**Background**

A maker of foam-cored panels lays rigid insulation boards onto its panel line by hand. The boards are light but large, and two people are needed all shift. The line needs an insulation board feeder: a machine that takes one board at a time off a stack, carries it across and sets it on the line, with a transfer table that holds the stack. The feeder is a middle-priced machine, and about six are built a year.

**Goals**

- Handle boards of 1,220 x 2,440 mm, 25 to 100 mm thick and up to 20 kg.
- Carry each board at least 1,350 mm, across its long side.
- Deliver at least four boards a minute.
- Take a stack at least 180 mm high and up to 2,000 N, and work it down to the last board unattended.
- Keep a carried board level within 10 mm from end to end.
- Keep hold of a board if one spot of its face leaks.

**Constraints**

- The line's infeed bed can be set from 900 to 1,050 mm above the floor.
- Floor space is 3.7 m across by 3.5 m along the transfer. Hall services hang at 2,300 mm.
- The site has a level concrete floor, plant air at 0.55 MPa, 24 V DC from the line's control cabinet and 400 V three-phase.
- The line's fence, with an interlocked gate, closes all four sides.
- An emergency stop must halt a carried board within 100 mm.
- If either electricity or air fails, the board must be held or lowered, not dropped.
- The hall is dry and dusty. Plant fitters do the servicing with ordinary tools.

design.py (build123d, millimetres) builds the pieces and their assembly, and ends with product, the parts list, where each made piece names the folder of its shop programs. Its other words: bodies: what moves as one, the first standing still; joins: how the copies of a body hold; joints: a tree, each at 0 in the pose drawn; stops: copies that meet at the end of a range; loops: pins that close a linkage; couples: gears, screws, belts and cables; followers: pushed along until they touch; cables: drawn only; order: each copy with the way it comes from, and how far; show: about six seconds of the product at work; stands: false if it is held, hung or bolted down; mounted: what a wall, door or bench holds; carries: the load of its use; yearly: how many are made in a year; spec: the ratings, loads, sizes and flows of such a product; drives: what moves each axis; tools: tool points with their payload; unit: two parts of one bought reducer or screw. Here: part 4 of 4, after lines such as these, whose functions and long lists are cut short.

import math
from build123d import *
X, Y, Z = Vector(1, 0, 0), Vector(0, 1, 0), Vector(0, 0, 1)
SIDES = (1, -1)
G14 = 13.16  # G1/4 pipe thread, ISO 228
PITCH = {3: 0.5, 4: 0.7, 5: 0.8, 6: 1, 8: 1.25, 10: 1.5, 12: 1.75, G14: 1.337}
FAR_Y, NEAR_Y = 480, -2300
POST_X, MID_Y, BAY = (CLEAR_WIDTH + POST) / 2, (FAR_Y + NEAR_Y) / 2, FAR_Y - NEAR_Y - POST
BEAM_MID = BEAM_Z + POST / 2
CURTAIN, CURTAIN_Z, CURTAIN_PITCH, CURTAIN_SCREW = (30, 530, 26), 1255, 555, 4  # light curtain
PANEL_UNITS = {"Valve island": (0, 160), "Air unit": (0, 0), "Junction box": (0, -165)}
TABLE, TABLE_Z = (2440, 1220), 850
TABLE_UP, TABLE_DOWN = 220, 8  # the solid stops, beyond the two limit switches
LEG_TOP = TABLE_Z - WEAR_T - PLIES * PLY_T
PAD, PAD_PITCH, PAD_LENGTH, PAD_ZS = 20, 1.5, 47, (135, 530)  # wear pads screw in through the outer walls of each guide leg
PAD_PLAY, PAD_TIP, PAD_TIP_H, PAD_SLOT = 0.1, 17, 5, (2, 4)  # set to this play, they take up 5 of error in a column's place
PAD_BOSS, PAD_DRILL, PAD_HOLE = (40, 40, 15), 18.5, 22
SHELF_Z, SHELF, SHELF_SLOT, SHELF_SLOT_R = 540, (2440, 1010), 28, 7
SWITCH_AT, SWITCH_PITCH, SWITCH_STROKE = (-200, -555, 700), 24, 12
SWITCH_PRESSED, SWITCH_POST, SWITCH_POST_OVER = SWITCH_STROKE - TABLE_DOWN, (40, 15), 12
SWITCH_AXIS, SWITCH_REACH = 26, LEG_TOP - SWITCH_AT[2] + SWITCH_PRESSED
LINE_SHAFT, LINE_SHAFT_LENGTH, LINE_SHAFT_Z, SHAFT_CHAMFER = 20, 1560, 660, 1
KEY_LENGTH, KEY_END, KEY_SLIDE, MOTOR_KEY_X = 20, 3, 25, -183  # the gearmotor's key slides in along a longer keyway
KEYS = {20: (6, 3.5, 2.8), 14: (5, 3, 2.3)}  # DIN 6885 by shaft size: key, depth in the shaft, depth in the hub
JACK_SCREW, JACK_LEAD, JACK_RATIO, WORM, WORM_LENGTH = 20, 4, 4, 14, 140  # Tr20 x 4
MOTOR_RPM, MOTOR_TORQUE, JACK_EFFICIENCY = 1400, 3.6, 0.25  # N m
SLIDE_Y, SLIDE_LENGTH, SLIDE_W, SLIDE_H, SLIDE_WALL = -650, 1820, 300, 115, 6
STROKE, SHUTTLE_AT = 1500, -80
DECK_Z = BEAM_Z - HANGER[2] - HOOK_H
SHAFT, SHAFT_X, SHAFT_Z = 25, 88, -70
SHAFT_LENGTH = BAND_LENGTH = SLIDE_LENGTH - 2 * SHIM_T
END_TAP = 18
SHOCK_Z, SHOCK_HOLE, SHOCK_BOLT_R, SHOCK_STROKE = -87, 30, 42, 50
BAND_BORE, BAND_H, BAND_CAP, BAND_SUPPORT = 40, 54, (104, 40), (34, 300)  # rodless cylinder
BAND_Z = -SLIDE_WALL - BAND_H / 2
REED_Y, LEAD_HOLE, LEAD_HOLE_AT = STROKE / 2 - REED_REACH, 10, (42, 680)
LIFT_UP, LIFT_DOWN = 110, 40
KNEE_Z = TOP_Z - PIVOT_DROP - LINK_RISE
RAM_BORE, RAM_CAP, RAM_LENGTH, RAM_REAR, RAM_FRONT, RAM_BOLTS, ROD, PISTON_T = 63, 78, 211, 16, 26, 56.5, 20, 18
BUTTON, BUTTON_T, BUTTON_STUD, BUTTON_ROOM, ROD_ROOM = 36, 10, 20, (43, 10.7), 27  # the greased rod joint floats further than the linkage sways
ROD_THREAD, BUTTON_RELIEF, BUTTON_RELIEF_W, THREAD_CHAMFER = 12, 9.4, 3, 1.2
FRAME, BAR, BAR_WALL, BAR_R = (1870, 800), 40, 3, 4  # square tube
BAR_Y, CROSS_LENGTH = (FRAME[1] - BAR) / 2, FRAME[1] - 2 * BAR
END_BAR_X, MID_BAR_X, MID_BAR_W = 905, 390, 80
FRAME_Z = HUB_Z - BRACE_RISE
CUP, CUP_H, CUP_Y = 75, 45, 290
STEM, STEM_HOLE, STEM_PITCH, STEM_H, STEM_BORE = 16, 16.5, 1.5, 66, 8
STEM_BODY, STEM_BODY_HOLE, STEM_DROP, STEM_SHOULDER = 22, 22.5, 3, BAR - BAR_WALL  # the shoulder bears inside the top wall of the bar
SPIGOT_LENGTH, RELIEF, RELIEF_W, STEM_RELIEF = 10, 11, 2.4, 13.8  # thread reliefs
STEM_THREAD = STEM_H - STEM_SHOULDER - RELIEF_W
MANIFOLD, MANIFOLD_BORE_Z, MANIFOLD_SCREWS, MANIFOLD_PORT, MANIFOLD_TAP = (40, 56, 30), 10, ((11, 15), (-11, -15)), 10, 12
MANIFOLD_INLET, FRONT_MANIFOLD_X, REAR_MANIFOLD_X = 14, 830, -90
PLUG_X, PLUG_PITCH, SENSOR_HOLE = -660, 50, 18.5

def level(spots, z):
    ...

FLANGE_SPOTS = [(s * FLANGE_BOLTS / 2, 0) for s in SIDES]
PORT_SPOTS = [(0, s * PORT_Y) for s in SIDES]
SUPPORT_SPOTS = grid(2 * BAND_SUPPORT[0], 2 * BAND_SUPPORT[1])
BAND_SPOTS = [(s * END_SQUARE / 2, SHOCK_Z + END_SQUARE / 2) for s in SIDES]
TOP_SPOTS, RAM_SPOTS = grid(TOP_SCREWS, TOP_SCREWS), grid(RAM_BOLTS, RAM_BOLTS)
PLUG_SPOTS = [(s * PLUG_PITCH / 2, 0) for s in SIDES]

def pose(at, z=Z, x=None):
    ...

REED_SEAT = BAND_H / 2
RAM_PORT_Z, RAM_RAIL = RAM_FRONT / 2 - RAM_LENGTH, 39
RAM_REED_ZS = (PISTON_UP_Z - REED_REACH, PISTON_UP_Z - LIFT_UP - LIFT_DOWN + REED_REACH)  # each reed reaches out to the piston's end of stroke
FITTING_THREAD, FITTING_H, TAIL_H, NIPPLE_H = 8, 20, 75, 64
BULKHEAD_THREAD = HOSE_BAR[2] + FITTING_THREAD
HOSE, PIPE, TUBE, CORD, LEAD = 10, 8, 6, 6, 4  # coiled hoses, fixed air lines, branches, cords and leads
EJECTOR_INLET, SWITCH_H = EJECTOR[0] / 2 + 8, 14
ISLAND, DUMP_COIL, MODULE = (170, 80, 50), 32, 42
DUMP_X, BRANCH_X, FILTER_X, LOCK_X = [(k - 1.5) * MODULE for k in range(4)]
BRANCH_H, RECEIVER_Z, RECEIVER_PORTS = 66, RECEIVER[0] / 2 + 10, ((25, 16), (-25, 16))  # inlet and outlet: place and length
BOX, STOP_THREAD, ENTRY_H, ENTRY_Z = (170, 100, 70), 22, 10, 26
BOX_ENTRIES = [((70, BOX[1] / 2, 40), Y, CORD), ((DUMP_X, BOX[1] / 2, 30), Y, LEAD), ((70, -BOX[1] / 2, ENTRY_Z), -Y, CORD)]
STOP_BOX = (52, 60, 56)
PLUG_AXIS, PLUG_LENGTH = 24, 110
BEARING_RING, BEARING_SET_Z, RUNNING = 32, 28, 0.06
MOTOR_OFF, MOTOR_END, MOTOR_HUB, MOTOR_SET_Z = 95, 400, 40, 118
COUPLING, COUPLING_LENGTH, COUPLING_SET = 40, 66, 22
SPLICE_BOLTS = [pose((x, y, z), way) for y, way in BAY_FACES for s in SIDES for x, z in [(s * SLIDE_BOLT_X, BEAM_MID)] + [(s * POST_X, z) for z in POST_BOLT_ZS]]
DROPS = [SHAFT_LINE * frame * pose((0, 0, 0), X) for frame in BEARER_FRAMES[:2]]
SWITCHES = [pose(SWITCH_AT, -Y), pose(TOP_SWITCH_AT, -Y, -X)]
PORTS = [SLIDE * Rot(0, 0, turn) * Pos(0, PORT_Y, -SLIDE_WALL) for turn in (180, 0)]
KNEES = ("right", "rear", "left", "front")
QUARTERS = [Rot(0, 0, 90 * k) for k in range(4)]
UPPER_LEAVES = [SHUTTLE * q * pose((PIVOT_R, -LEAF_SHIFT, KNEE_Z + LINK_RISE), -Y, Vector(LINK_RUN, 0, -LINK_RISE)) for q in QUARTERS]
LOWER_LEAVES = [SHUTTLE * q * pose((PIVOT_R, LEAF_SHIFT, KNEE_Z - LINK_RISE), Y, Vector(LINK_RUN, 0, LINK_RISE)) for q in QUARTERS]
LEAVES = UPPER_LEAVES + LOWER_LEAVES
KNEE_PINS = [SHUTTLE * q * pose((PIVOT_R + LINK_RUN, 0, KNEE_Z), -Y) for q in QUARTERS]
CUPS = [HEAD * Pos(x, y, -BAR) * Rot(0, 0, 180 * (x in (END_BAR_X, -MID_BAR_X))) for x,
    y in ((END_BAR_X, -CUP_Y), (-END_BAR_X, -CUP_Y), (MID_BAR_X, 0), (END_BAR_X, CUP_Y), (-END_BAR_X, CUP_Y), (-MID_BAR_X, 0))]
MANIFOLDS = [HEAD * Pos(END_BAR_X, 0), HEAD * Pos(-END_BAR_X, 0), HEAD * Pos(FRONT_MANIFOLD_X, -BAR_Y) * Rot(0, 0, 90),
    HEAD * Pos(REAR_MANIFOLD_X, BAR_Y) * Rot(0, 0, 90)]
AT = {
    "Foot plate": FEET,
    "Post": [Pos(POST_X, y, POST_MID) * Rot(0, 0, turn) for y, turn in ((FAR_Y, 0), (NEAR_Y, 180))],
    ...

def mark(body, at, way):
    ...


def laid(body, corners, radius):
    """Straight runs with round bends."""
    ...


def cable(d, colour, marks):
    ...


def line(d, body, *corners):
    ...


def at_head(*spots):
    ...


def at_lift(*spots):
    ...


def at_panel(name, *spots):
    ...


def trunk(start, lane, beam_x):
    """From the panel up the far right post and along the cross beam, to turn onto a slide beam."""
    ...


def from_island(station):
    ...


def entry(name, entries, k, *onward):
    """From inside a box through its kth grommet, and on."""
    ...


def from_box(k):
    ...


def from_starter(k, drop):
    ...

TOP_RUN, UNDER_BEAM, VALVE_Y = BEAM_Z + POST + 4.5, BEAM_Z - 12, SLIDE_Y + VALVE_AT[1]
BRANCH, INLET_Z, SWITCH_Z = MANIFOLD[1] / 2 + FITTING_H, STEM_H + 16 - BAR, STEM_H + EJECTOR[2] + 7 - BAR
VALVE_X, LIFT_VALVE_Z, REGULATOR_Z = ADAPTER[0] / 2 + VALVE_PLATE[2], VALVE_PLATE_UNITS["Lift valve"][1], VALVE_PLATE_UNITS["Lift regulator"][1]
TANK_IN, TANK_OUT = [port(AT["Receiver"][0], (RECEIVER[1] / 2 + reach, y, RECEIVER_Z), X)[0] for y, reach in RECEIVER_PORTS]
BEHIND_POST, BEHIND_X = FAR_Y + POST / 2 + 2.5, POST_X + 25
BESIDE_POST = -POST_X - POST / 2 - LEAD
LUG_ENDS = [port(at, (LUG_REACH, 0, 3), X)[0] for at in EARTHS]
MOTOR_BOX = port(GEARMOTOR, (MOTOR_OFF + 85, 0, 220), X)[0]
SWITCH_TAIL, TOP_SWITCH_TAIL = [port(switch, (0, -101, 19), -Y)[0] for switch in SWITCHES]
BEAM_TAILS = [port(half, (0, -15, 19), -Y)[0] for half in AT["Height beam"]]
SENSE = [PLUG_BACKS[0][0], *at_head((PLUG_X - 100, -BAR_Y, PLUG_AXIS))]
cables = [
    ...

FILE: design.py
    *[line(LEAD, "carriage", *at_lift((RAM_RAIL + 3, 4.5, z), (RAM_RAIL + 3, 50, z), (x, 82, z + 6), (x, 82, 34), (x, 238 - x, 34), (VALVE_X + 42, 238 - x, 34),
                                      (VALVE_X + 42, 238 - x, LIFT_VALVE_Z + x), (VALVE_X + 42, 53, LIFT_VALVE_Z + x))) for z, x in zip(RAM_REED_ZS, (6, -6))],
    *[line(TUBE, "head", *at_head((s * END_BAR_X, t * BRANCH, MANIFOLD_BORE_Z), (s * END_BAR_X, t * 110, MANIFOLD_BORE_Z), (s * (END_BAR_X - 110), t * 190, INLET_Z),
                                  (s * (END_BAR_X - 110), t * CUP_Y, INLET_Z), (s * (END_BAR_X - EJECTOR_INLET), t * CUP_Y, INLET_Z))) for s in SIDES
                                      for t in SIDES],
    line(TUBE, "head", *at_head((FRONT_MANIFOLD_X - BRANCH, -BAR_Y, MANIFOLD_BORE_Z), (470, -BAR_Y, MANIFOLD_BORE_Z), (470, 0, INLET_Z),
        (MID_BAR_X + EJECTOR_INLET, 0, INLET_Z))),
    line(TUBE, "head", *at_head((FRONT_MANIFOLD_X + BRANCH, -BAR_Y, MANIFOLD_BORE_Z), (915, -BAR_Y, MANIFOLD_BORE_Z), (915, -335, MANIFOLD_BORE_Z),
        (700, -335, MANIFOLD_BORE_Z), (450, -360, 14),
                                (-470, -360, 14), (-470, 0, INLET_Z), (-MID_BAR_X - EJECTOR_INLET, 0, INLET_Z))),
    line(LEAD, "head", *SENSE, *at_head((PLUG_X - 100, CUP_Y, SWITCH_Z), (22 - END_BAR_X, CUP_Y, SWITCH_Z))),
    line(LEAD, "head", *SENSE, *at_head((PLUG_X - 100, -345, 8), (-480, -345, 8), (-480, 0, SWITCH_Z), (-MID_BAR_X - 22, 0, SWITCH_Z))),
    line(LEAD, "head", *SENSE, *at_head((PLUG_X - 100, -345, 8), (-480, -345, 8), (-400, -370, 3), (-50, -370, 3), (-40, -BAR_Y, 34), (0, -BAR_Y, 34),
        (0, -BAR_Y, 12))),
    line(LEAD, "head", *SENSE, *at_head((PLUG_X - 100, 395, 3), (-260, 405, 3), (-150, 405, 82), (REAR_MANIFOLD_X, BAR_Y, 82),
        (REAR_MANIFOLD_X, BAR_Y, MANIFOLD[2] + 28))),
    line(LEAD, "head", *SENSE, *at_head((PLUG_X - 100, 404, PLUG_AXIS), (-600, 404, -8), (780, 404, -8), (780, 404, SWITCH_Z), (780, CUP_Y, SWITCH_Z),
        (END_BAR_X - 22, CUP_Y, SWITCH_Z))),
    *[line(LEAD, "portal", *trunk(from_box(3 + k), 8 + k, BESIDE_POST), *along, (BESIDE_POST, y, 1640), (-POST_X, y, 1590), (-POST_X, y, CURTAIN_Z + CURTAIN[1] / 2))
      for k, (y, along) in enumerate(((FAR_Y - 58, [(BESIDE_POST, FAR_Y + 32, 1740)]),
          (NEAR_Y + 58, [(BESIDE_POST, NEAR_Y, TOP_RUN), (BESIDE_POST, NEAR_Y, 1740)])))],
    line(LEAD, "portal", *trunk(from_box(5), 8.5, BESIDE_POST - 5), *[(BESIDE_POST - 5, NEAR_Y + 18, z) for z in (TOP_RUN, 1560)],
        *at_panel("Stop box", (120, 18, 16), (12, 18, 16), (-4, 10, 27))),
    line(HOSE, "portal", *at_panel("Air unit", (BRANCH_X, 0, BRANCH_H), (BRANCH_X, 0, 110)), TANK_IN + Vector(45, -206, 0), TANK_IN + X * 45, TANK_IN),
    line(HOSE, "portal", TANK_OUT, TANK_OUT + X * 45, TANK_OUT + Vector(45, -110, 0), from_island(5)[0] + Z * 145, *from_island(5)),
    line(HOSE, "portal", *at_panel("Air unit", (-85, 0, 30), (-125, 0, 30)), *at_panel("Valve island", (-125, 0, 20), (-ISLAND[0] / 2, 0, 20))),
    line(CORD, "portal", *entry("Junction box", BOX_ENTRIES, 0, (70, 90, 40), (124, 130, 50)), *at_panel("Valve island", (124, 0, 20), (ISLAND[0] / 2, 0, 20))),
    line(LEAD, "portal", *entry("Junction box", BOX_ENTRIES, 1), *at_panel("Air unit", (DUMP_X, -25 - DUMP_COIL, 30))),
    line(LEAD, "portal", *at_panel("Junction box", (0, 0, BOX[2] - 30), (0, 0, 20), (BOX[0] / 2 - 4, 0, 20))),
    line(CORD, "portal", *entry("Junction box", BOX_ENTRIES, 2, (70, -110, ENTRY_Z)), *from_starter(1, 190)[::-1]),
    line(LEAD, "portal", *at_panel("Level sensor", (0, -15, 19), (0, -50, 19), (-100, -50, 19), (-100, -180, 19)), *from_starter(4, 172)[::-1]),
    cable(LEAD, "#7cb342", laid("portal", [*from_starter(0, 125), LUG_ENDS[0] - Z * 38, LUG_ENDS[0]], 14)),
    cable(LEAD, "#7cb342", laid("table", [MOTOR_BOX + Z * 20, MOTOR_BOX + Vector(0, -30, 20), (LUG_ENDS[1].X, MOTOR_BOX.Y - 30, LUG_ENDS[1].Z), LUG_ENDS[1]], 14)),
    cable(8, "black", laid("portal", [*from_starter(2, 300), (1418, 528, 700), (1418, 528, 600), (1316, 528, 480), (1316, 500, 400), (1316, 500, 300)],
        30) + [mark("portal", (1280, 150, 120), -Y)]
          + laid("table", [(1250, -260, 480), (1250, -260, SHELF_Z + 5), (MOTOR_BOX.X, -260, SHELF_Z + 5), (MOTOR_BOX.X, -260, MOTOR_BOX.Z), MOTOR_BOX], 30)),
    line(CORD, "portal", *from_starter(3, 300), (1428, 520, 690), (1428, 520, 60), (1240, 600, 60), (1240, 600, 3), (1240, -420, 3), (SWITCH_AT[0], -420, 3),
         (SWITCH_AT[0], -420, 60), (SWITCH_AT[0], -525, 60), (SWITCH_AT[0] + 40, -525, 250), (SWITCH_AT[0] + 40, SWITCH_TAIL.Y, 350), SWITCH_TAIL - Z * 120,
         SWITCH_TAIL),
    line(CORD, "portal", *from_starter(5, 300), (1440, 536, 690), (1440, 536, 75), (1240, 690, 75), (1240, 690, 3), (TOP_SWITCH_TAIL.X, 690, 3),
         (TOP_SWITCH_TAIL.X, 690, 80), (TOP_SWITCH_TAIL.X, 578, 80), TOP_SWITCH_TAIL + Vector(0, 42, 30), TOP_SWITCH_TAIL + Z * 30, TOP_SWITCH_TAIL),
    line(LEAD, "portal", *from_starter(7, 50), BEAM_TAILS[0] + X * 90, BEAM_TAILS[0]),
    line(LEAD, "portal", *from_starter(6, 80), (1460, BEHIND_POST, 1045), (BEHIND_X, BEHIND_POST, 1045), *[(s * BEHIND_X, BEHIND_POST, BEAM_MID + 25) for s in SIDES],
         (-BEHIND_X, BEHIND_POST, 1250), BEAM_TAILS[1] + Vector(-40, 0, 70), BEAM_TAILS[1] - X * 40, BEAM_TAILS[1]),
]


def every(name, numbers=None):
    return [f"{name}-{k}" for k in numbers or range(1, len(AT[name]) + 1)]


def group(*names):
    return [copy for name in names for copy in every(name)]


def put(what, way=Z, travel=100):
    names = what if isinstance(what, list) else every(what) if what in AT else [what]
    return {"put": names, "from": [round(c, 4) for c in way], "travel": travel}


def axis_of(frame):
    return frame.z_axis.direction


def each(name, numbers=None, travel=80):
    """Puts copies in along their own axes; those that point the same way go in one step."""
    ways = {}
    for k in numbers or range(1, len(AT[name]) + 1):
        ways.setdefault(tuple(round(c, 4) + 0 for c in axis_of(AT[name][k - 1])), []).append(f"{name}-{k}")
    return [put(names, way, travel) for way, names in ways.items()]


def pairs(first, seconds, how):
    return [[first, second, how] for second in ([seconds] if isinstance(seconds, str) else seconds)]


def span(first, count):
    return list(range(first, first + count))


# Pieces
S235, ALUMINIUM, SHAFT_STEEL = "mild steel S235", "aluminium 6061-T6", "hardened shaft steel"
BLUE, DARK, BLACK = "#4a86b8 paint", "#55545a paint", "blackened steel"
MADE = {
    (S235, BLUE): ["Foot plate", "Post", "Curtain post", "Post cap", "Low rail", "Rail plate", "Long beam", "Beam plate", "Slide beam plate", "Cross beam",
        "Knee brace", "Hanger lug", "Hose bar", "Air panel", "Post pad", "Guide column", "Base rail", "Base tie", "Pedestal", "Pedestal cap", "Nut plate",
        "Switch post", "Top switch post", "Table leg", "Guide leg", "Opposite guide leg", "Pad boss", "Cleat", "Switch dog", "Bearer", "Tie rail", "Jack beam",
        "Jack plate", "Drop plate"],
    (S235, DARK): ["Hanger", "Valve plate"],
    (S235, BLACK): ["Splice sleeve", "Clamp bar", "Link arm", "Link web"],
    ("steel C45", BLACK): ["Striker", "Rod button"],
    ("steel C45", "steel"): ["Line shaft"],
    (SHAFT_STEEL, "steel"): ["Root pin", "Knee pin"],
    (ALUMINIUM, "aluminium"): ["Slide body", "Side bar", "Hook rail", "End block", "Carriage plate", "Bushing block", "Spacer", "Top plate", "Bottom plate",
        "Rod block", "Hub plate", "Spine", "Spine cap", "Front bar", "Rear bar", "End bar", "Middle bar", "Frame brace", "Plug brace", "Right stay", "Left stay",
        "Mast block", "Manifold"],
    ("stainless steel 304", "steel"): ["Hose mast"],
    (ALUMINIUM, "#8a8582 anodised aluminium"): ["Adapter plate"],
    (ALUMINIUM, "#3a3a3c anodised aluminium"): ["Pivot yoke"],
    ("acetal (POM)", "white plastic"): ["Wear pad"],
    ("brass C360", "brass"): ["Cup stem"],
    ("plywood", "#c8923e varnished plywood"): ["Table ply"],
    ("plywood", "#6b665c paint"): ["Shelf"],
    ("phenolic laminate", "#6b665c plastic"): ["Wear sheet"],
}
STANDARD = {  # screws on the slide, lift, cup frame and line shaft go in with medium threadlocker, and so does the rod button
    "ISO4762 M3x10": ["Shuttle reed screw", "Lift reed screw"],
    "ISO4762 M4x10": ["Curtain screw"], "ISO4762 M4x12": ["Locating screw"], "ISO4762 M5x10": ["Panel screw", "Lift valve screw"],
    "ISO4762 M5x12": ["Switch screw", "Pad screw", "Shuttle valve screw", "Needle valve screw", "Manifold screw", "Plug screw", "Clip screw"],
    "ISO4762 M6x8": ["Earth screw"], "ISO4762 M6x16": ["Support screw"], "ISO4762 M6x20": ["Jack nut screw", "Shaft screw"], "ISO4762 M6x25": ["Block screw"],
    "ISO4762 M8x20": ["Valve plate screw"], "ISO4762 M8x25": ["Shock screw", "Jack bolt", "Nut plate screw"], "ISO4762 M8x30": ["Cylinder screw", "Yoke screw"],
    "ISO4762 M8x40": ["Hook screw", "Bumper screw", "Rod block screw"], "ISO4762 M8x45": ["End screw", "Side screw"],
    "ISO4762 M10x25": ["Striker screw", "Hub screw"], "ISO4762 M10x40": ["Top screw"], "ISO4762 M10x60": ["Adapter screw"],
    "ISO4017 M6x10": ["Cleat bolt"], "ISO4017 M10x30": ["Flange bolt"], "ISO4017 M12x25": ["Level bolt"], "ISO4017 M12x40": ["Hanger bolt"],
    "ISO4017 M12x55": ["Clamp bolt"], "ISO4017 M12x110": ["Splice bolt"],
    "ISO4032 M10": ["Flange nut"], "ISO4032 M12": ["Splice nut"], "ISO4035 M16x1.5": ["Stem nut"], "ISO4035 M20x1.5": ["Pad nut"],
    "ISO7089 M12": ["Knee washer", "Splice washer"], "DIN6799 9": ["Root clip", "Knee clip"],
    "ISO4026 M5x6": ["Mast set screw"], "ISO4026 M6x6": ["Shaft set screw"], "ISO2338 6x16": ["Top dowel", "Yoke dowel", "Hub dowel"],
    "WOOD 5x20": ["Shelf screw"], "WOOD 5x60": ["Table screw"], "GLAND M12": ["Cord gland"],
}


def thread(d, spot, way, length, male=False, pitch=None):
    return {"male": male, "d": d, "pitch": pitch or PITCH[d], "from": list(spot), "to": list(Vector(spot) + way * length)}


def unit(name, material, finish, grams, *threads):
    return {"bought": name, "material": material, "finish": finish, "grams": grams, **({"threads": list(threads)} if threads else {})}


ORIGIN = (0, 0, 0)
NOSE = thread(G14, ORIGIN, -Z, FITTING_THREAD, male=True)
RODLESS = "rodless pneumatic band cylinder, 40 bore x 1500 stroke, cushioned, magnetic piston"
RAM_NAME = "double-acting pneumatic cylinder, 63 bore x 150 stroke, bumpers, magnetic piston"
SHOCK = "adjustable hydraulic shock absorber, 50 stroke, spring return, square flange"
MOTOR = "hollow-shaft gearmotor 400 V 550 W, two-pole, 2 : 1, 1400 rpm, 3.6 N m, keyed 20 bore, with spring brake and thermal protector"
JACK_NAME = "worm gearbox screw jack 10 kN, 4 : 1, with self-locking rotating lead screw Tr20 x 4 and flanged nut"
FLANGE_UNIT, LIMIT = "flange bearing unit UCFL204", "plunger limit switch 24 V DC, positive break, 12 overtravel"
ELBOW_THREAD = thread(G14, ORIGIN, Z, 9)
HUB_WALL = {d: COUPLING / 2 - d / 2 - depth for d, (_, _, depth) in KEYS.items()}  # over the keyway
REED = unit("reed switch 24 V DC on a slotted foot", "PA6", "black plastic", 6)
BOUGHT = {
    "Anchor": unit("head of a wedge anchor M16, with nut and washer", "steel", "zinc steel", 100),
    "Flange bearing": unit(FLANGE_UNIT, "cast iron", "#6d7278 paint", 400),
    "Bearing ring": unit(FLANGE_UNIT, "steel", "steel", 80, thread(6, (0, -BEARING_RING / 2, BEARING_SET_Z), Y, 6)),
    "Gearmotor": unit(MOTOR, "aluminium", "#8b8f98 paint", 11000, *[thread(10, spot, Z, 16) for spot in level(FLANGE_SPOTS, 0)]),
    "Gearmotor hub": unit(MOTOR, "steel", "steel", 1000, thread(6, (0, -MOTOR_HUB / 2, MOTOR_SET_Z), Y, HUB_WALL[LINE_SHAFT])),
    "Coupling": unit("jaw coupling size 19, keyed bores 20 and 14", "aluminium", "#55545a anodised aluminium", 180,
        *[thread(6, (0, -COUPLING / 2, s * COUPLING_SET), Y, HUB_WALL[d]) for s, d in zip(SIDES, (WORM, LINE_SHAFT))]),
    "Shaft key": unit("parallel key DIN 6885 A 6 x 6 x 20", "steel", "steel", 5), "Worm key": unit("parallel key DIN 6885 A 5 x 5 x 20", "steel", "steel", 4),
    "Wide washer": unit("hardened clamping washer DIN 6340 M8, 23 x 4", "steel", "blackened steel", 11),
    "Jack housing": unit(JACK_NAME, "aluminium", "#34363c paint", 1600), "Jack worm": unit(JACK_NAME, "steel", "steel", 260),
    "Jack screw": unit(JACK_NAME, "steel", "steel", 1600), "Jack nut": unit(JACK_NAME, "bronze", "bronze", 300),
    "Limit switch": unit(LIMIT, "zinc", "#c3c9d2 paint", 260), "Switch plunger": unit(LIMIT, "steel", "steel", 40),
    "Starter": unit("enclosed reversing starter 400 V 16 A inlet, with isolator, phase-sequence relay, 1.4 A motor breaker and fused 24 V control supply",
        "PC", "#d9dadc plastic", 1800),
    "Level sensor": unit("photoelectric sensor with background suppression, 24 V DC, 300 range", "PBT", "black plastic", 60),
    "Height beam": unit("through-beam photoelectric switch 24 V DC, sender or receiver, 10 m range", "PBT", "black plastic", 60),
    "Earth lug": unit("earth ring terminal M6 with toothed washer, on bare metal", "copper", "tin", 4),
    "Grommet": unit("cable grommet 4 x 10 for a 6 wall", "rubber", "black rubber", 1),
    "Valve island": unit("valve island 24 V DC 8 W: three normally open 3/2 valves with a feed station of their own, and two supply stations",
        "aluminium", "aluminium", 1400),
    "Air unit": unit("air preparation unit G1/4: lockable valve, filter-regulator with gauge, branch with non-return valve at its inlet, 24 V soft-start dump valve",
        "aluminium", "#d9dadc paint", 1400),
    "Receiver": unit("air receiver 5 l, 16 bar", "steel", "#d9dadc paint", 3200),
    "Stop box": unit("push-button box for one 22 mm button, with clamping grommet", "PC", "yellow plastic", 90,
        thread(STOP_THREAD, (0, 0, STOP_BOX[2]), -Z, 6, pitch=1)),
    "Junction box": unit("terminal box 24 V DC with 42-pole socket, 4 A fuse and clamping grommets", "PC", "#d9dadc plastic", 600,
        thread(STOP_THREAD, (0, 0, BOX[2]), -Z, 6, pitch=1)),
    "Stop button": unit("emergency stop button 22 mm, two break contacts", "PA6", "red plastic", 70, thread(STOP_THREAD, ORIGIN, -Z, 12, male=True, pitch=1)),
    "Light curtain": unit("safety light curtain 24 V DC, sender or receiver, 470 field", "aluminium", "aluminium", 550),
    "Bulkhead tail": unit("swivel bulkhead hose tail G1/4 x 10 with bend guard", "brass", "brass", 65, thread(G14, ORIGIN, -Z, BULKHEAD_THREAD, male=True)),
    "Frame tail": unit("swivel hose tail G1/4 x 10 with bend guard", "brass", "brass", 60, NOSE),
    "Bulkhead elbow": unit("push-in elbow, G1/4 female x 8", "brass", "brass", 50, ELBOW_THREAD),
    "Shuttle check": unit("pilot-operated check valve with flow control, G1/4 female x 8", "brass", "brass", 80, ELBOW_THREAD),
    **{name: unit(f"push-in fitting G1/4 x {d}", "brass", "brass", 20, NOSE)
        for name, d in (("Branch fitting", TUBE), ("Lift fitting", PIPE), ("Inlet fitting", HOSE))},
    "Band cylinder": unit(RODLESS, "aluminium", "aluminium", 7200, *[thread(6, spot, -Z, 14) for spot in level(SUPPORT_SPOTS, BAND_H / 2)],
                          *[thread(3, (REED_SEAT, s * REED_Y, 0), -X, 5.5) for s in SIDES],
                          *[thread(G14, spot, -Z, 11) for spot in level(PORT_SPOTS, BAND_H / 2)],
                          *[thread(8, (x, s * BAND_LENGTH / 2, z - BAND_Z), Y * -s, END_TAP) for x, z in BAND_SPOTS for s in SIDES]),
    "Guide shaft": unit("supported linear shaft SBR25, hardened and ground h6, cut to 1816 with both ends tapped M8, outer foot holes slotted 6.6 x 8",
        "steel", "steel", 10300, *[thread(8, (0, s * SHAFT_LENGTH / 2, 0), Y * -s, END_TAP) for s in SIDES]),
    "End shim": unit("pack of shim washers DIN 988 8 x 16, 2 thick as drawn", "steel", "steel", 2),
    "Band piston": unit(RODLESS, "aluminium", "aluminium", 900),
    "Shuttle reed": REED, "Lift reed": REED,
    "Bumper": unit("buffer 25 x 15 with M8 steel insert", "TPU", "black rubber", 14, thread(8, ORIGIN, Z, 11)),
    "Shock body": unit(SHOCK, "steel", "steel", 3200), "Shock plunger": unit(SHOCK, "steel", "chrome", 250),
    "Port nipple": unit("long nipple G1/4", "brass", "brass", 70, NOSE, thread(G14, (0, 0, NIPPLE_H), Z, FITTING_THREAD, male=True)),
    "Shuttle valve": unit("5/3 solenoid valve G1/4, exhaust centre, 24 V DC 2 W", "aluminium", "aluminium", 350),
    "Needle valve": unit("in-line one-way flow control, 8 mm", "brass", "brass", 90),
    "Ball bushing": unit("open self-aligning linear ball bushing 25 x 40 x 58 with wipers and locating hole, 3000 N", "steel", "steel", 110),
    "Lift valve": unit("5/3 solenoid valve on sub-base, exhaust centre, 24 V DC 2 W", "aluminium", "aluminium", 650),
    "Lift regulator": unit("pressure regulator G1/4 with gauge", "aluminium", "#34363c paint", 500),
    "Lift cylinder": unit(RAM_NAME, "aluminium", "#3a3a3c anodised aluminium", 1500, *[thread(8, spot, -Z, 14) for spot in level(RAM_SPOTS, 0)],
        thread(G14, ORIGIN, -Z, 11),
                          thread(G14, (0, RAM_CAP / 2, RAM_PORT_Z), -Y, 11), *[thread(3, (RAM_RAIL, 0, z), -X, 5.5) for z in RAM_REED_ZS]),
    "Lift rod": unit(RAM_NAME, "steel", "chrome", 650, thread(12, ORIGIN, Z, BUTTON_STUD + 4)),
    "Holding valve": unit("banjo pilot-operated check valve with flow control G1/4", "brass", "nickel", 80, NOSE),
    "Link bush": unit("flanged PTFE-lined plain bush 12 x 14 x 9", "bronze", "bronze", 4),
    "Tube plug": unit("ribbed tube plug 40 x 40", "HDPE", "#b9bcc0 plastic", 8),
    "Hose clip": unit("cushioned P-clip 10, DIN 3016", "steel", "zinc steel", 8),
    "Cup": unit("bellows suction cup 75 with G1/4 insert", "silicone", "#c8391f rubber", 55, thread(G14, ORIGIN, -Z, 12)),
    "Ejector": unit("venturi vacuum ejector G1/4 with filter and silencer", "aluminium", "black paint", 95, thread(G14, ORIGIN, Z, SPIGOT_LENGTH + 1)),
    "Sensing ejector": unit("venturi vacuum ejector G1/4 with silencer and 24 V vacuum switch", "aluminium", "black paint", 120,
        thread(G14, ORIGIN, Z, SPIGOT_LENGTH + 1)),
    "Pressure switch": unit("pressure switch G1/4, 24 V DC", "brass", "brass", 50, NOSE),
    "Board sensor": unit("photoelectric sensor M18, 24 V DC", "PBT", "#c8391f plastic", 30, thread(18, (0, 0, 10), Z, BAR + 2, male=True, pitch=1)),
    "Sensor nut": unit("sensor lock nut M18 x 1", "brass", "nickel", 8, thread(18, ORIGIN, Z, 5, pitch=1)),
    "Head plug": unit("keyed round plug and socket, 12 poles, on a foot", "aluminium", "aluminium", 160,
        *[thread(5, spot, Z, MANIFOLD_TAP) for spot in level(PLUG_SPOTS, 0)]),
}
pieces = {name: {"folder": name.lower().replace(" ", "_"), "material": material, "finish": finish} for (material, finish), names in MADE.items() for name in names}
pieces |= {name: {"bought": standard} for standard, names in STANDARD.items() for name in names} | BOUGHT
pieces["Rod button"]["threads"] = [thread(12, (0, 0, BUTTON_T + BUTTON_RELIEF_W), Z, BUTTON_STUD - BUTTON_RELIEF_W, male=True)]
pieces["Pad boss"]["threads"] = [thread(PAD, ORIGIN, Z, PAD_BOSS[2], pitch=PAD_PITCH)]
pieces["Wear pad"]["threads"] = [thread(PAD, (0, 0, PAD_LENGTH), -Z, PAD_LENGTH - PAD_TIP_H - (PAD - PAD_TIP) / 2, male=True, pitch=PAD_PITCH)]
pieces["Cup stem"]["threads"] = [thread(STEM, (0, 0, STEM_H), -Z, STEM_THREAD, male=True, pitch=STEM_PITCH),
    thread(G14, (0, 0, STEM_H + RELIEF_W), Z, SPIGOT_LENGTH - RELIEF_W, male=True),
                                 thread(G14, (0, 0, -STEM_DROP - RELIEF_W), -Z, SPIGOT_LENGTH - RELIEF_W, male=True)]

# Bodies, joints and joins
LEAF_NAMES = [f"{knee} {tier} leaf" for tier in ("upper", "lower") for knee in KNEES]


def leaf_parts(k):
    return [f"Link web-{k + 1}", *every("Link arm", span(2 * k + 1, 2)), *every("Link bush", span(4 * k + 1, 4))]


def knee_parts(k):
    return [f"Knee pin-{k + 1}", *every("Knee washer", span(2 * k + 1, 2)), *every("Knee clip", span(2 * k + 1, 2))]


def pivot_parts(tier):
    return [copy for name, count in (("Pivot yoke", 4), ("Yoke dowel", 8), ("Yoke screw", 8), ("Root pin", 4), ("Root clip", 8))
        for copy in every(name, span(tier * count + 1, count))]


bodies = {
    "portal": every("Foot plate"),
    "carriage": pivot_parts(0) + group(
        "Band piston", "Carriage plate", "Bushing block", "Ball bushing", "Locating screw", "Block screw", "Striker", "Striker screw", "Spacer", "Adapter plate",
        "Adapter screw",
        "Valve plate", "Valve plate screw", "Lift valve", "Lift regulator", "Lift valve screw", "Lift cylinder", "Cylinder screw", "Holding valve",
        "Lift reed",
        "Lift reed screw", "Top plate", "Top dowel", "Top screw"),
    "head": pivot_parts(1) + group(
        "Lift rod", "Bottom plate", "Rod block", "Rod button", "Rod block screw", "Hub plate", "Hub dowel", "Hub screw", "Spine", "Spine cap", "Front bar",
        "Rear bar", "End bar",
        "Middle bar", "Frame brace", "Plug brace", "Right stay", "Left stay", "Tube plug", "Cup stem", "Stem nut", "Cup", "Ejector", "Sensing ejector", "Manifold",
        "Manifold screw", "Mast block", "Hose mast", "Mast set screw", "Hose clip", "Clip screw",
        "Branch fitting", "Lift fitting", "Frame tail", "Inlet fitting", "Pressure switch", "Board sensor", "Sensor nut", "Head plug", "Plug screw"),
    **{name: leaf_parts(k) + (knee_parts(k) if k < 4 else []) for k, name in enumerate(LEAF_NAMES)},
    "near plunger": ["Shock plunger-1"], "far plunger": ["Shock plunger-2"],
    "table": ["Earth lug-2", "Earth screw-2"] + group(
        "Table leg", "Guide leg", "Opposite guide leg", "Pad boss", "Wear pad", "Pad nut", "Cleat", "Cleat bolt", "Switch dog", "Bearer", "Tie rail", "Jack beam",
        "Jack plate", "Jack housing", "Jack bolt", "Drop plate", "Flange bearing", "Flange bolt", "Flange nut", "Gearmotor", "Shelf", "Shelf screw", "Table ply",
        "Table screw", "Wear sheet"),
    "line shaft": group("Line shaft", "Shaft key", "Worm key", "Bearing ring", "Gearmotor hub", "Coupling", "Jack worm", "Shaft set screw"),
    "right jack screw": ["Jack screw-1"], "left jack screw": ["Jack screw-2"], "lower plunger": ["Switch plunger-1"], "upper plunger": ["Switch plunger-2"],
}


def pin_line(frame):
    return {"at": list(frame.position), "axis": [round(c, 4) for c in axis_of(frame)]}


SHUTTLE_RANGE = [SLIDE_Y + s * STROKE / 2 - SHUTTLE_AT for s in (-1, 1)]
joints = [
    {"name": "shuttle", "type": "slide", "on": "portal", "moves": "carriage", "at": [0, SHUTTLE_AT, DECK_Z + SHAFT_Z], "axis": [0, 1, 0], "range": SHUTTLE_RANGE},
    {"name": "lift", "type": "slide", "on": "carriage", "moves": "head", "at": [0, SHUTTLE_AT, KNEE_Z], "axis": [0, 0, 1], "range": [-LIFT_DOWN, LIFT_UP]},
    *[{"name": f"{knee} root", "type": "hinge", "on": "carriage", "moves": LEAF_NAMES[k], **pin_line(UPPER_LEAVES[k])} for k, knee in enumerate(KNEES)],
    *[{"name": f"{knee} knee", "type": "hinge", "on": LEAF_NAMES[k], "moves": LEAF_NAMES[k + 4], **pin_line(KNEE_PINS[k])} for k, knee in enumerate(KNEES)],
    *[{"name": f"{end} shock", "type": "slide", "on": "portal", "moves": f"{end} plunger", **pin_line(AT["Shock body"][k]), "range": [0, SHOCK_STROKE + 2]}
        for k, end in enumerate(("near", "far"))],
    # The transfer table's axis: its own starter runs the gearmotor, and the motor's brake and the self-locking jacks hold it
    {"name": "table", "type": "slide", "on": "portal", "moves": "table", "at": [0, 0, LEG_TOP], "axis": [0, 0, 1], "range": [-TABLE_DOWN, TABLE_UP],
        "holds_by": ["Jack screw-1", "Jack nut-1"]},
    *[{"name": f"{side} jack", "type": "hinge", "on": "table", "moves": f"{side} jack screw", **pin_line(AT["Jack screw"][k])}
        for k, side in enumerate(("right", "left"))],
    {"name": "line shaft", "type": "hinge", "on": "table", "moves": "line shaft", **pin_line(AT["Line shaft"][0])},
    *[{"name": f"{end} limit", "type": "slide", "on": "portal", "moves": f"{end} plunger", **pin_line(SWITCHES[k] * pose((0, 0, SWITCH_AXIS), Y)),
        "range": [pressed - SWITCH_STROKE, pressed]} for k, (end, pressed) in enumerate((("lower", SWITCH_PRESSED), ("upper", 0)))],
]

GUIDE_LEGS = ["Guide leg-1", "Opposite guide leg-1", "Opposite guide leg-2", "Guide leg-2"]
joins = []
for k, post in enumerate(("Post-1", "Curtain post-1", "Post-2", "Curtain post-2")):  # MIG fillet welds
    side, frame = k % 2 + 1, k // 2 + 1
    joins += pairs(post, [f"Foot plate-{k + 1}", f"Post cap-{k + 1}", f"Cross beam-{frame}", f"Knee brace-{k + 1}"], "weld") + pairs(f"Cross beam-{frame}",
        f"Knee brace-{k + 1}", "weld")
    joins += pairs(f"Low rail-{side}", f"Rail plate-{k + 1}", "weld") + pairs(f"Long beam-{side}", f"Beam plate-{k + 1}", "weld") + pairs(f"Long beam-{side + 2}",
        f"Slide beam plate-{frame}", "weld")
for k in range(2):
    joins += pairs(f"Long beam-{k + 3}", every("Hanger lug", span(3 * k + 1, 3)) + ["Hose bar-1"], "weld")
    joins += pairs(f"Pedestal-{k + 1}", [f"Foot plate-{k + 9}", f"Pedestal cap-{k + 1}"], "weld") + pairs(f"Jack beam-{k + 1}", f"Jack plate-{k + 1}", "weld")
    joins += pairs(f"Bearer-{k + 1}", f"Drop plate-{k + 1}", "weld") + pairs("Slide body-1", f"Grommet-{k + 1}", "snap")
joins += pairs("Post-1", ["Air panel-1", "Post pad-1"], "weld") + pairs("Curtain post-1", "Post pad-2", "weld") + pairs("Curtain post-2", "Post pad-3", "weld")
joins += pairs("Base rail-1", "Top switch post-1", "weld") + pairs("Base rail-2", "Switch post-1", "weld") + pairs("Guide leg-1", "Switch dog-1", "weld")
for k in range(8):
    joins += pairs(f"Link web-{k + 1}", every("Link arm", span(2 * k + 1, 2)), "weld")
    joins += pairs(f"Root pin-{k + 1}", every("Root clip", span(2 * k + 1, 2)), "snap")
for k in range(16):
    joins += pairs(f"Link arm-{k + 1}", every("Link bush", span(2 * k + 1, 2)), "press")
for k in range(4):
    side, tie = k // 2 + 1, f"Tie rail-{2 - k % 2}"
    joins += pairs(f"Table leg-{k + 1}", [f"Bearer-{side}", f"Bearer-{side + 2}", tie], "weld") + pairs(tie, f"Cleat-{k + 1}", "weld")
    joins += pairs(GUIDE_LEGS[k], [f"Jack beam-{side}", f"Bearer-{side + 4}", tie, *every("Pad boss", span(4 * k + 1, 4))], "weld")
    joins += pairs(f"Base tie-{k + 1}", [f"Guide column-{k + 1}", f"Pedestal-{side}", f"Foot plate-{k + 5}", f"Foot plate-{side + 8}"], "weld")
    joins += pairs(f"Base rail-{k % 2 + 1}", [f"Guide column-{k + 1}", f"Foot plate-{k + 5}"], "weld")
    joins += pairs(f"Guide column-{k + 1}", f"Foot plate-{k + 5}", "weld") + pairs(f"Knee pin-{k + 1}", every("Knee clip", span(2 * k + 1, 2)), "snap")
    joins += pairs(("Rear bar-1", "Front bar-1")[k % 2], f"Tube plug-{k + 1}", "press")
joins += pairs("Table ply-2", every("Table ply", (1, 3)), "glue") + pairs("Table ply-3", "Wear sheet-1", "glue")
joins += pairs("Top plate-1", every("Top dowel") + every("Yoke dowel", span(1, 8)), "press") + pairs("Bottom plate-1",
    every("Hub dowel") + every("Yoke dowel", span(9, 8)), "press")
for bar, k in (("Front bar-1", 1), ("Rear bar-1", 2)):  # TIG welds
    joins += pairs(bar, group("End bar", "Middle bar") + [f"Right stay-{k}", f"Left stay-{k}"], "weld")
joins += pairs("Hub plate-1", group("Spine", "Frame brace", "Plug brace"), "weld") + pairs("Spine-1", group("Spine cap", "Right stay", "Left stay"), "weld")
joins += pairs("Middle bar-1", every("Frame brace", (1, 2)), "weld") + pairs("Middle bar-2", ["Frame brace-3", "Plug brace-1"], "weld")
joins += pairs("Plug brace-1", "Mast block-1", "weld")


# Order of assembly


def sideways(name, numbers):
    """E-clips go on from their closed side."""
    return [put(f"{name}-{k}", -AT[name][k - 1].x_axis.direction, 25) for k in numbers]


def leaf_steps(k):
    way = axis_of(LEAVES[k])
    return [put(f"Link web-{k + 1}"), put(f"Link arm-{2 * k + 1}", -way), put(f"Link arm-{2 * k + 2}", way), *each("Link bush", span(4 * k + 1, 4), 15)]


def outward(k):
    return QUARTERS[k % 4].x_axis.direction


def weldment(name, steps, way, travel):
    return [{"group": name, "steps": steps}, put(f"@{name}", way, travel)]


def portal_frame(k):
    pair = span(2 * k - 1, 2)
    return [put(f"Cross beam-{k}"), put(f"Post-{k}", X), put(f"Curtain post-{k}", -X), put(every("Knee brace", pair), Y), put(every("Foot plate", pair), -Z),
        put(every("Post cap", pair))]


def long_member(tube, plates, k):
    return [put(f"{tube}-{k}"), put(f"{plates}-{k}", Y), put(f"{plates}-{k + 2}", -Y)]


portal_steps = [
    *weldment("far frame", portal_frame(1) + [put("Air panel", -Y), *each("Post pad", (1, 2))], Y, 300),
    *weldment("near frame", portal_frame(2) + each("Post pad", [3]), -Y, 300),
    *[step for k, way in ((1, X), (2, -X)) for step in weldment(f"low rail {k}", long_member("Low rail", "Rail plate", k), way, 400) + weldment(f"side beam {k}",
        long_member("Long beam", "Beam plate", k), Z, 300)],
    *weldment("slide support", [put("Slide beam plate-1"), put(every("Long beam", (3, 4)), -Y), put("Slide beam plate-2", -Y), put("Hanger lug"),
        put("Hose bar", -Z)], Z, 300),
    *[{"put": [f"Splice bolt-{k + 1}"], "path": [list(axis_of(at) * 130), [math.copysign(150, at.position.X), 0, 0], [0, 0, 100]]}
        for k, at in enumerate(SPLICE_BOLTS)],
    *each("Splice sleeve"), *each("Splice washer"), *each("Splice nut"), put(every("Level bolt", span(1, 4))), put(every("Anchor", span(1, 16))),
]

stand_steps = [
    put(group("Table leg", "Guide leg", "Opposite guide leg")), *each("Pad boss"), put("Switch dog", -X), put(every("Bearer", span(3, 4)), Z, 400),
    put("Tie rail", Z, 200), put("Cleat", Z, 200), *each("Cleat bolt", travel=30), put(every("Bearer", span(1, 2))), put("Jack beam"),
    put("Jack plate", -Z, 90), put("Drop plate", -Z, 90), put("Shelf", X, 2300), put("Shelf screw", -Z, 400),
    {"put": ["Gearmotor-1", "Gearmotor hub-1"], "path": [[60, 0, 0], [0, 0, 300]]},
    *[{"put": [f"Flange bearing-{k + 1}", f"Bearing ring-{k + 1}"], "path": [list(axis_of(drop) * 80), [0, 0, 300]]} for k, drop in enumerate(DROPS)],
    *each("Flange bolt"), *each("Flange nut"), put("Line shaft", X, 2000), put(every("Shaft key", (1, 2)), Z, 20),
    {"put": ["Shaft key-3"], "path": [[KEY_SLIDE, 0, 0], [0, 0, 200]]}, *each("Coupling", travel=300),
    *[step for k, s in enumerate(SIDES) for step in weldment(
        f"jack {k + 1}", [put([f"Jack {part}-{k + 1}" for part in ("housing", "worm", "screw", "nut")]), put(f"Worm key-{k + 1}")], X * s, 450)],
    *[{"put": [f"Jack bolt-{k + 1}"], "path": [[0, 0, -70], [math.copysign(450, at.position.X), 0, 0]]} for k, at in enumerate(AT["Jack bolt"])],
    *each("Shaft set screw", travel=30), *each("Earth lug", [2]), *each("Earth screw", [2]),
    *[put(ply) for ply in every("Table ply")], {"put": every("Table screw"), "path": [[0, 0, -62], [0, 0, -60]]}, put("Wear sheet"),
]
table_steps = [
    put(every("Foot plate", span(5, 6))), put(group("Guide column", "Pedestal")), put(group("Base rail", "Base tie"), Z, 800),
    put(group("Pedestal cap", "Switch post", "Top switch post")), put(every("Level bolt", span(5, 6))), put(every("Anchor", span(17, 24))),
    put("Nut plate"), put("Wide washer"), put("Nut plate screw"), put(["Limit switch-1", "Switch plunger-1"], -Y), put(every("Switch screw", (1, 2)), -Y),
    {"group": "table", "steps": stand_steps}, put("@table", Z, 700), *each("Wear pad"), *each("Pad nut"),
    *[{"put": [f"Jack nut screw-{k + 1}"], "path": [[0, 0, 30], [0, math.copysign(100, at.position.Y), 0], [math.copysign(450, at.position.X), 0, 0]]}
      for k, at in enumerate(AT["Jack nut screw"])],
    {"put": ["Limit switch-2", "Switch plunger-2"], "path": [[-100, 0, 0], [0, 200, 0]]},
    {"put": every("Switch screw", (3, 4)), "path": [[0, -60, 0], [-100, 0, 0], [0, 260, 0]]},
]
carriage_steps = [
    put("Carriage plate"), put("Bushing block"), *each("Ball bushing", travel=70), *each("Locating screw"), put("Block screw", -Z),
]
slide_steps = [
    put("Slide body"), put("Guide shaft", -Z), put("Shaft screw", -Z), put("Side bar", -Z), put("Side screw"), put("Hook rail"), put("Hook screw"),
    *[put(bar, -Y, SLIDE_LENGTH) for bar in every("Clamp bar")[::-1]],
    {"group": "rodless cylinder", "steps": [put(group("Band cylinder", "Band piston")), put("Shuttle reed", X), put("Shuttle reed screw", X)]},
    put("@rodless cylinder", -Z), put("Support screw"), put("Grommet"),
    {"group": "carriage", "steps": carriage_steps}, put("@carriage", Y), put("Striker-1", Y), put("Striker-2", -Y), put("Striker screw", -Z),
    put(every("End shim", span(1, 4)), -Y), put(every("End shim", span(5, 4)), Y),
    *[step for k, way in enumerate((-Y, Y)) for step in (
        {"group": f"end {k + 1}", "steps": [put(f"End block-{k + 1}"), put(every("Bumper", span(2 * k + 1, 2)), -way),
            put(every("Bumper screw", span(2 * k + 1, 2)), way)]},
        put(f"@end {k + 1}", way), put(every("End screw", span(8 * k + 1, 8)), way),
        put([f"Shock body-{k + 1}", f"Shock plunger-{k + 1}"], way))],
    *each("Shock screw"), put("Shuttle valve"), put("Shuttle valve screw"), put("Needle valve", X), put("Needle valve screw", X),
    put("Hanger"), put("Clamp bolt"), put("Port nipple"), put("Shuttle check"),
]
adapter_steps = [
    put("Adapter plate"), put(group("Lift cylinder", "Lift rod"), -Z), put("Cylinder screw"), put("Holding valve-1"), put("Spacer"),
    put("Lift reed", X), put("Lift reed screw", X),
    put("Valve plate", X), put("Valve plate screw", X), put(group("Lift valve", "Lift regulator"), X), put("Lift valve screw", X),
]
top_steps = [put("Top plate"), put("Top dowel"), put(every("Yoke dowel", span(1, 8)), -Z), put(every("Pivot yoke", span(1, 4)), -Z),
    put(every("Yoke screw", span(1, 8)), -Z)]
bottom_steps = [put("Bottom plate"), put("Hub dowel", -Z), put(every("Yoke dowel", span(9, 8))), put(every("Pivot yoke", span(5, 4))),
    put(every("Yoke screw", span(9, 8)))]
frame_steps = [
    put("Hub plate"), put("Spine", -Z), *each("Spine cap"), put(group("Frame brace", "Plug brace"), -Z), put(group("Right stay", "Left stay"), -Z, 250),
    put("Middle bar", -Z),
    put("Front bar", -Y), put("Rear bar", Y), put("End bar"), put("Mast block"),
    *each("Hose mast"), put("Mast set screw", -Y, 20), put("Hose clip", -Y, 20), put("Clip screw", -Y, 20),
    *each("Tube plug"), put("Cup stem", -Z), put("Stem nut"), put("Cup", -Z), put(group("Ejector", "Sensing ejector")), put("Manifold"), put("Manifold screw", -Z),
    *each("Branch fitting", travel=15),
    *each("Lift fitting"), *each("Inlet fitting"), put(group("Frame tail", "Pressure switch")), put("Board sensor", -Z), put("Sensor nut"), *each("Head plug"),
    *each("Plug screw"),
]
order = [
    *table_steps, *portal_steps, *each("Light curtain", travel=50), *each("Curtain screw"), put(group(*PANEL_UNITS, "Level sensor"), -Y),
    put(group("Starter", "Receiver"), Y), *each("Panel screw", travel=130), *each("Height beam"), *each("Stop box"), *each("Pad screw"), *each("Stop button"),
    *each("Earth lug", [1]), *each("Earth screw", [1]),
    put("Bulkhead tail", -Z), put("Bulkhead elbow"), put("Cord gland", -Z),
    {"group": "slide", "steps": slide_steps}, put("@slide", -Z, 300), put("Hanger bolt", -Z),
    {"group": "adapter", "steps": adapter_steps}, put("@adapter", -Z, 250), put("Adapter screw", -Z),
    {"group": "top plate", "steps": top_steps}, put("@top plate", -Z, 400), put("Top screw", -Z, 400), put("Holding valve-2", Y),
    put("Rod block", -Z, 80), put("Rod button", -Z, 60), {"group": "bottom plate", "steps": bottom_steps}, put("@bottom plate", -Z, 150),
    put("Rod block screw", Z, 45),
    *[step for k in range(8) for step in (
        {"group": LEAF_NAMES[k], "steps": leaf_steps(k)}, put(f"@{LEAF_NAMES[k]}", outward(k), 200), *each("Root pin", [k + 1], 230),
        *sideways("Root clip", span(2 * k + 1, 2)))],
    *each("Knee pin", travel=240), *each("Knee washer", travel=15), *sideways("Knee clip", span(1, 8)),
    {"group": "cup frame", "steps": frame_steps}, put("@cup frame", -Z, 150), put("Hub screw", -Z),
]


def passage(frame, inlet, outlet, bar):
    return {"of": "air", "bar": bar, "in": list((frame * Pos(*inlet)).position), "out": list((frame * Pos(*outlet)).position), "bore": 6}


AIR, LIPS_Z = 0.55, FRAME_Z - BAR - STEM_DROP - CUP_H  # MPa; the cups' lips
SHUTTLE_FORCE, LIFT_FORCE = round(AIR * math.pi * BAND_BORE ** 2 / 4), round(AIR * math.pi * (RAM_BORE ** 2 - ROD ** 2) / 4)
TABLE_FORCE = round(MOTOR_TORQUE * JACK_RATIO * JACK_EFFICIENCY * 2 * math.pi * 1000 / JACK_LEAD)
TABLE_SPEED, BARE_PICK = round(MOTOR_RPM / 60 / JACK_RATIO * JACK_LEAD), LIPS_Z - LIFT_DOWN - TABLE_Z
product = {
    "name": "Insulation board feeder gantry",
    "yearly": 6,
    "pieces": pieces,
    "bodies": bodies,
    "joins": joins,
    "joints": joints,
    "loops": [{"between": [LEAF_NAMES[k + 4], "head"], **pin_line(LOWER_LEAVES[k])} for k in range(4)],
    # The gearmotor turns the line shaft, whose worms turn both screws; here the screws follow the table and the shaft the right one
    "couples": [
        *[{"follows": f"{side} jack", "drive": "table", "ratio": 360 / JACK_LEAD, "between": [f"Jack screw-{k + 1}", f"Jack nut-{k + 1}"], "unit": True}
            for k, side in enumerate(("right", "left"))],
        {"follows": "line shaft", "drive": "right jack", "ratio": JACK_RATIO, "between": ["Jack worm-1", "Jack screw-1"], "unit": True},
    ],
    "followers": [
        *[{"joint": f"{end} shock", "between": [f"Shock plunger-{k + 1}", f"Striker-{2 - k}"], "toward": -1} for k, end in enumerate(("near", "far"))],
        {"joint": "lower limit", "between": ["Switch plunger-1", "Table ply-1"], "toward": 1},
        {"joint": "upper limit", "between": ["Switch plunger-2", "Switch dog-1"], "toward": 1},
    ],
    "stops": [
        *[{"joint": "shuttle", "at": SHUTTLE_RANGE[k], "between": ["Carriage plate-1", f"Bumper-{2 * k + 1}"]} for k in range(2)],
        {"joint": "table", "at": -TABLE_DOWN, "between": ["Guide leg-1", "Base rail-1"]},
        {"joint": "table", "at": TABLE_UP, "between": ["Jack screw-1", "Jack nut-1"]},
    ],
    "drives": [  # the brake of each cylinder is its pair of check valves
        {"joint": "shuttle", "by": ["Band cylinder-1", "Band piston-1"], "rated": SHUTTLE_FORCE, "peak": SHUTTLE_FORCE, "speed": 500, "brake": True},
        {"joint": "lift", "by": ["Lift cylinder-1", "Lift rod-1"], "rated": LIFT_FORCE, "peak": LIFT_FORCE, "speed": 150, "brake": True},
        {"joint": "table", "by": ["Gearmotor-1", "Gearmotor hub-1"], "rated": TABLE_FORCE, "peak": 2 * TABLE_FORCE, "speed": TABLE_SPEED, "brake": True},
    ],
    "tools": [{"on": "Hub plate-1", "at": [0, SHUTTLE_AT, LIPS_Z], "payload_kg": 20}],  # the board hangs on the six cups round this point
    "carries": [{"on": ["Table ply-3"], "newtons": 2000}],  # the stack lies on the wear sheet, which is glued to this ply
    "cables": cables,  # the five leads of the cup frame share one line out of their plug
    "order": order,
    "show": [
        {"move": {"lift": LIFT_UP, "table": 18}, "seconds": 0.8}, {"move": {"shuttle": SHUTTLE_RANGE[0], "table": 80}, "seconds": 2.7},
        {"move": {"lift": -LIFT_DOWN, "table": 103}, "seconds": 1}, {"move": {"lift": LIFT_UP, "table": 126}, "seconds": 1},
        {"move": {"shuttle": SHUTTLE_RANGE[1], "table": BARE_PICK}, "seconds": 3.2}, {"move": {"lift": -LIFT_DOWN}, "seconds": 1},
        {"move": {"lift": LIFT_UP}, "seconds": 1},
    ],
    "stands": False,
    "mounted": group("Foot plate", "Anchor"),
    "spec": {
        "grams": 850000,
        "volts": 24,  # the feeder's; the transfer table has a 400 V supply of its own
        "flows": [
            passage(PORTS[0], (0, 0, NIPPLE_H), (0, -BAND_CAP[1], -BAND_H / 2), 10 * AIR),
            passage(MANIFOLDS[0], (0, 0, MANIFOLD[2] + 5), (0, MANIFOLD[1] / 2 - 12, MANIFOLD_BORE_Z), 10 * AIR),
            passage(CUPS[0], (0, 0, -STEM_DROP - 20), (0, 0, STEM_H + SPIGOT_LENGTH), 0.6),  # a vacuum of 0.6 bar
        ],
    },
}
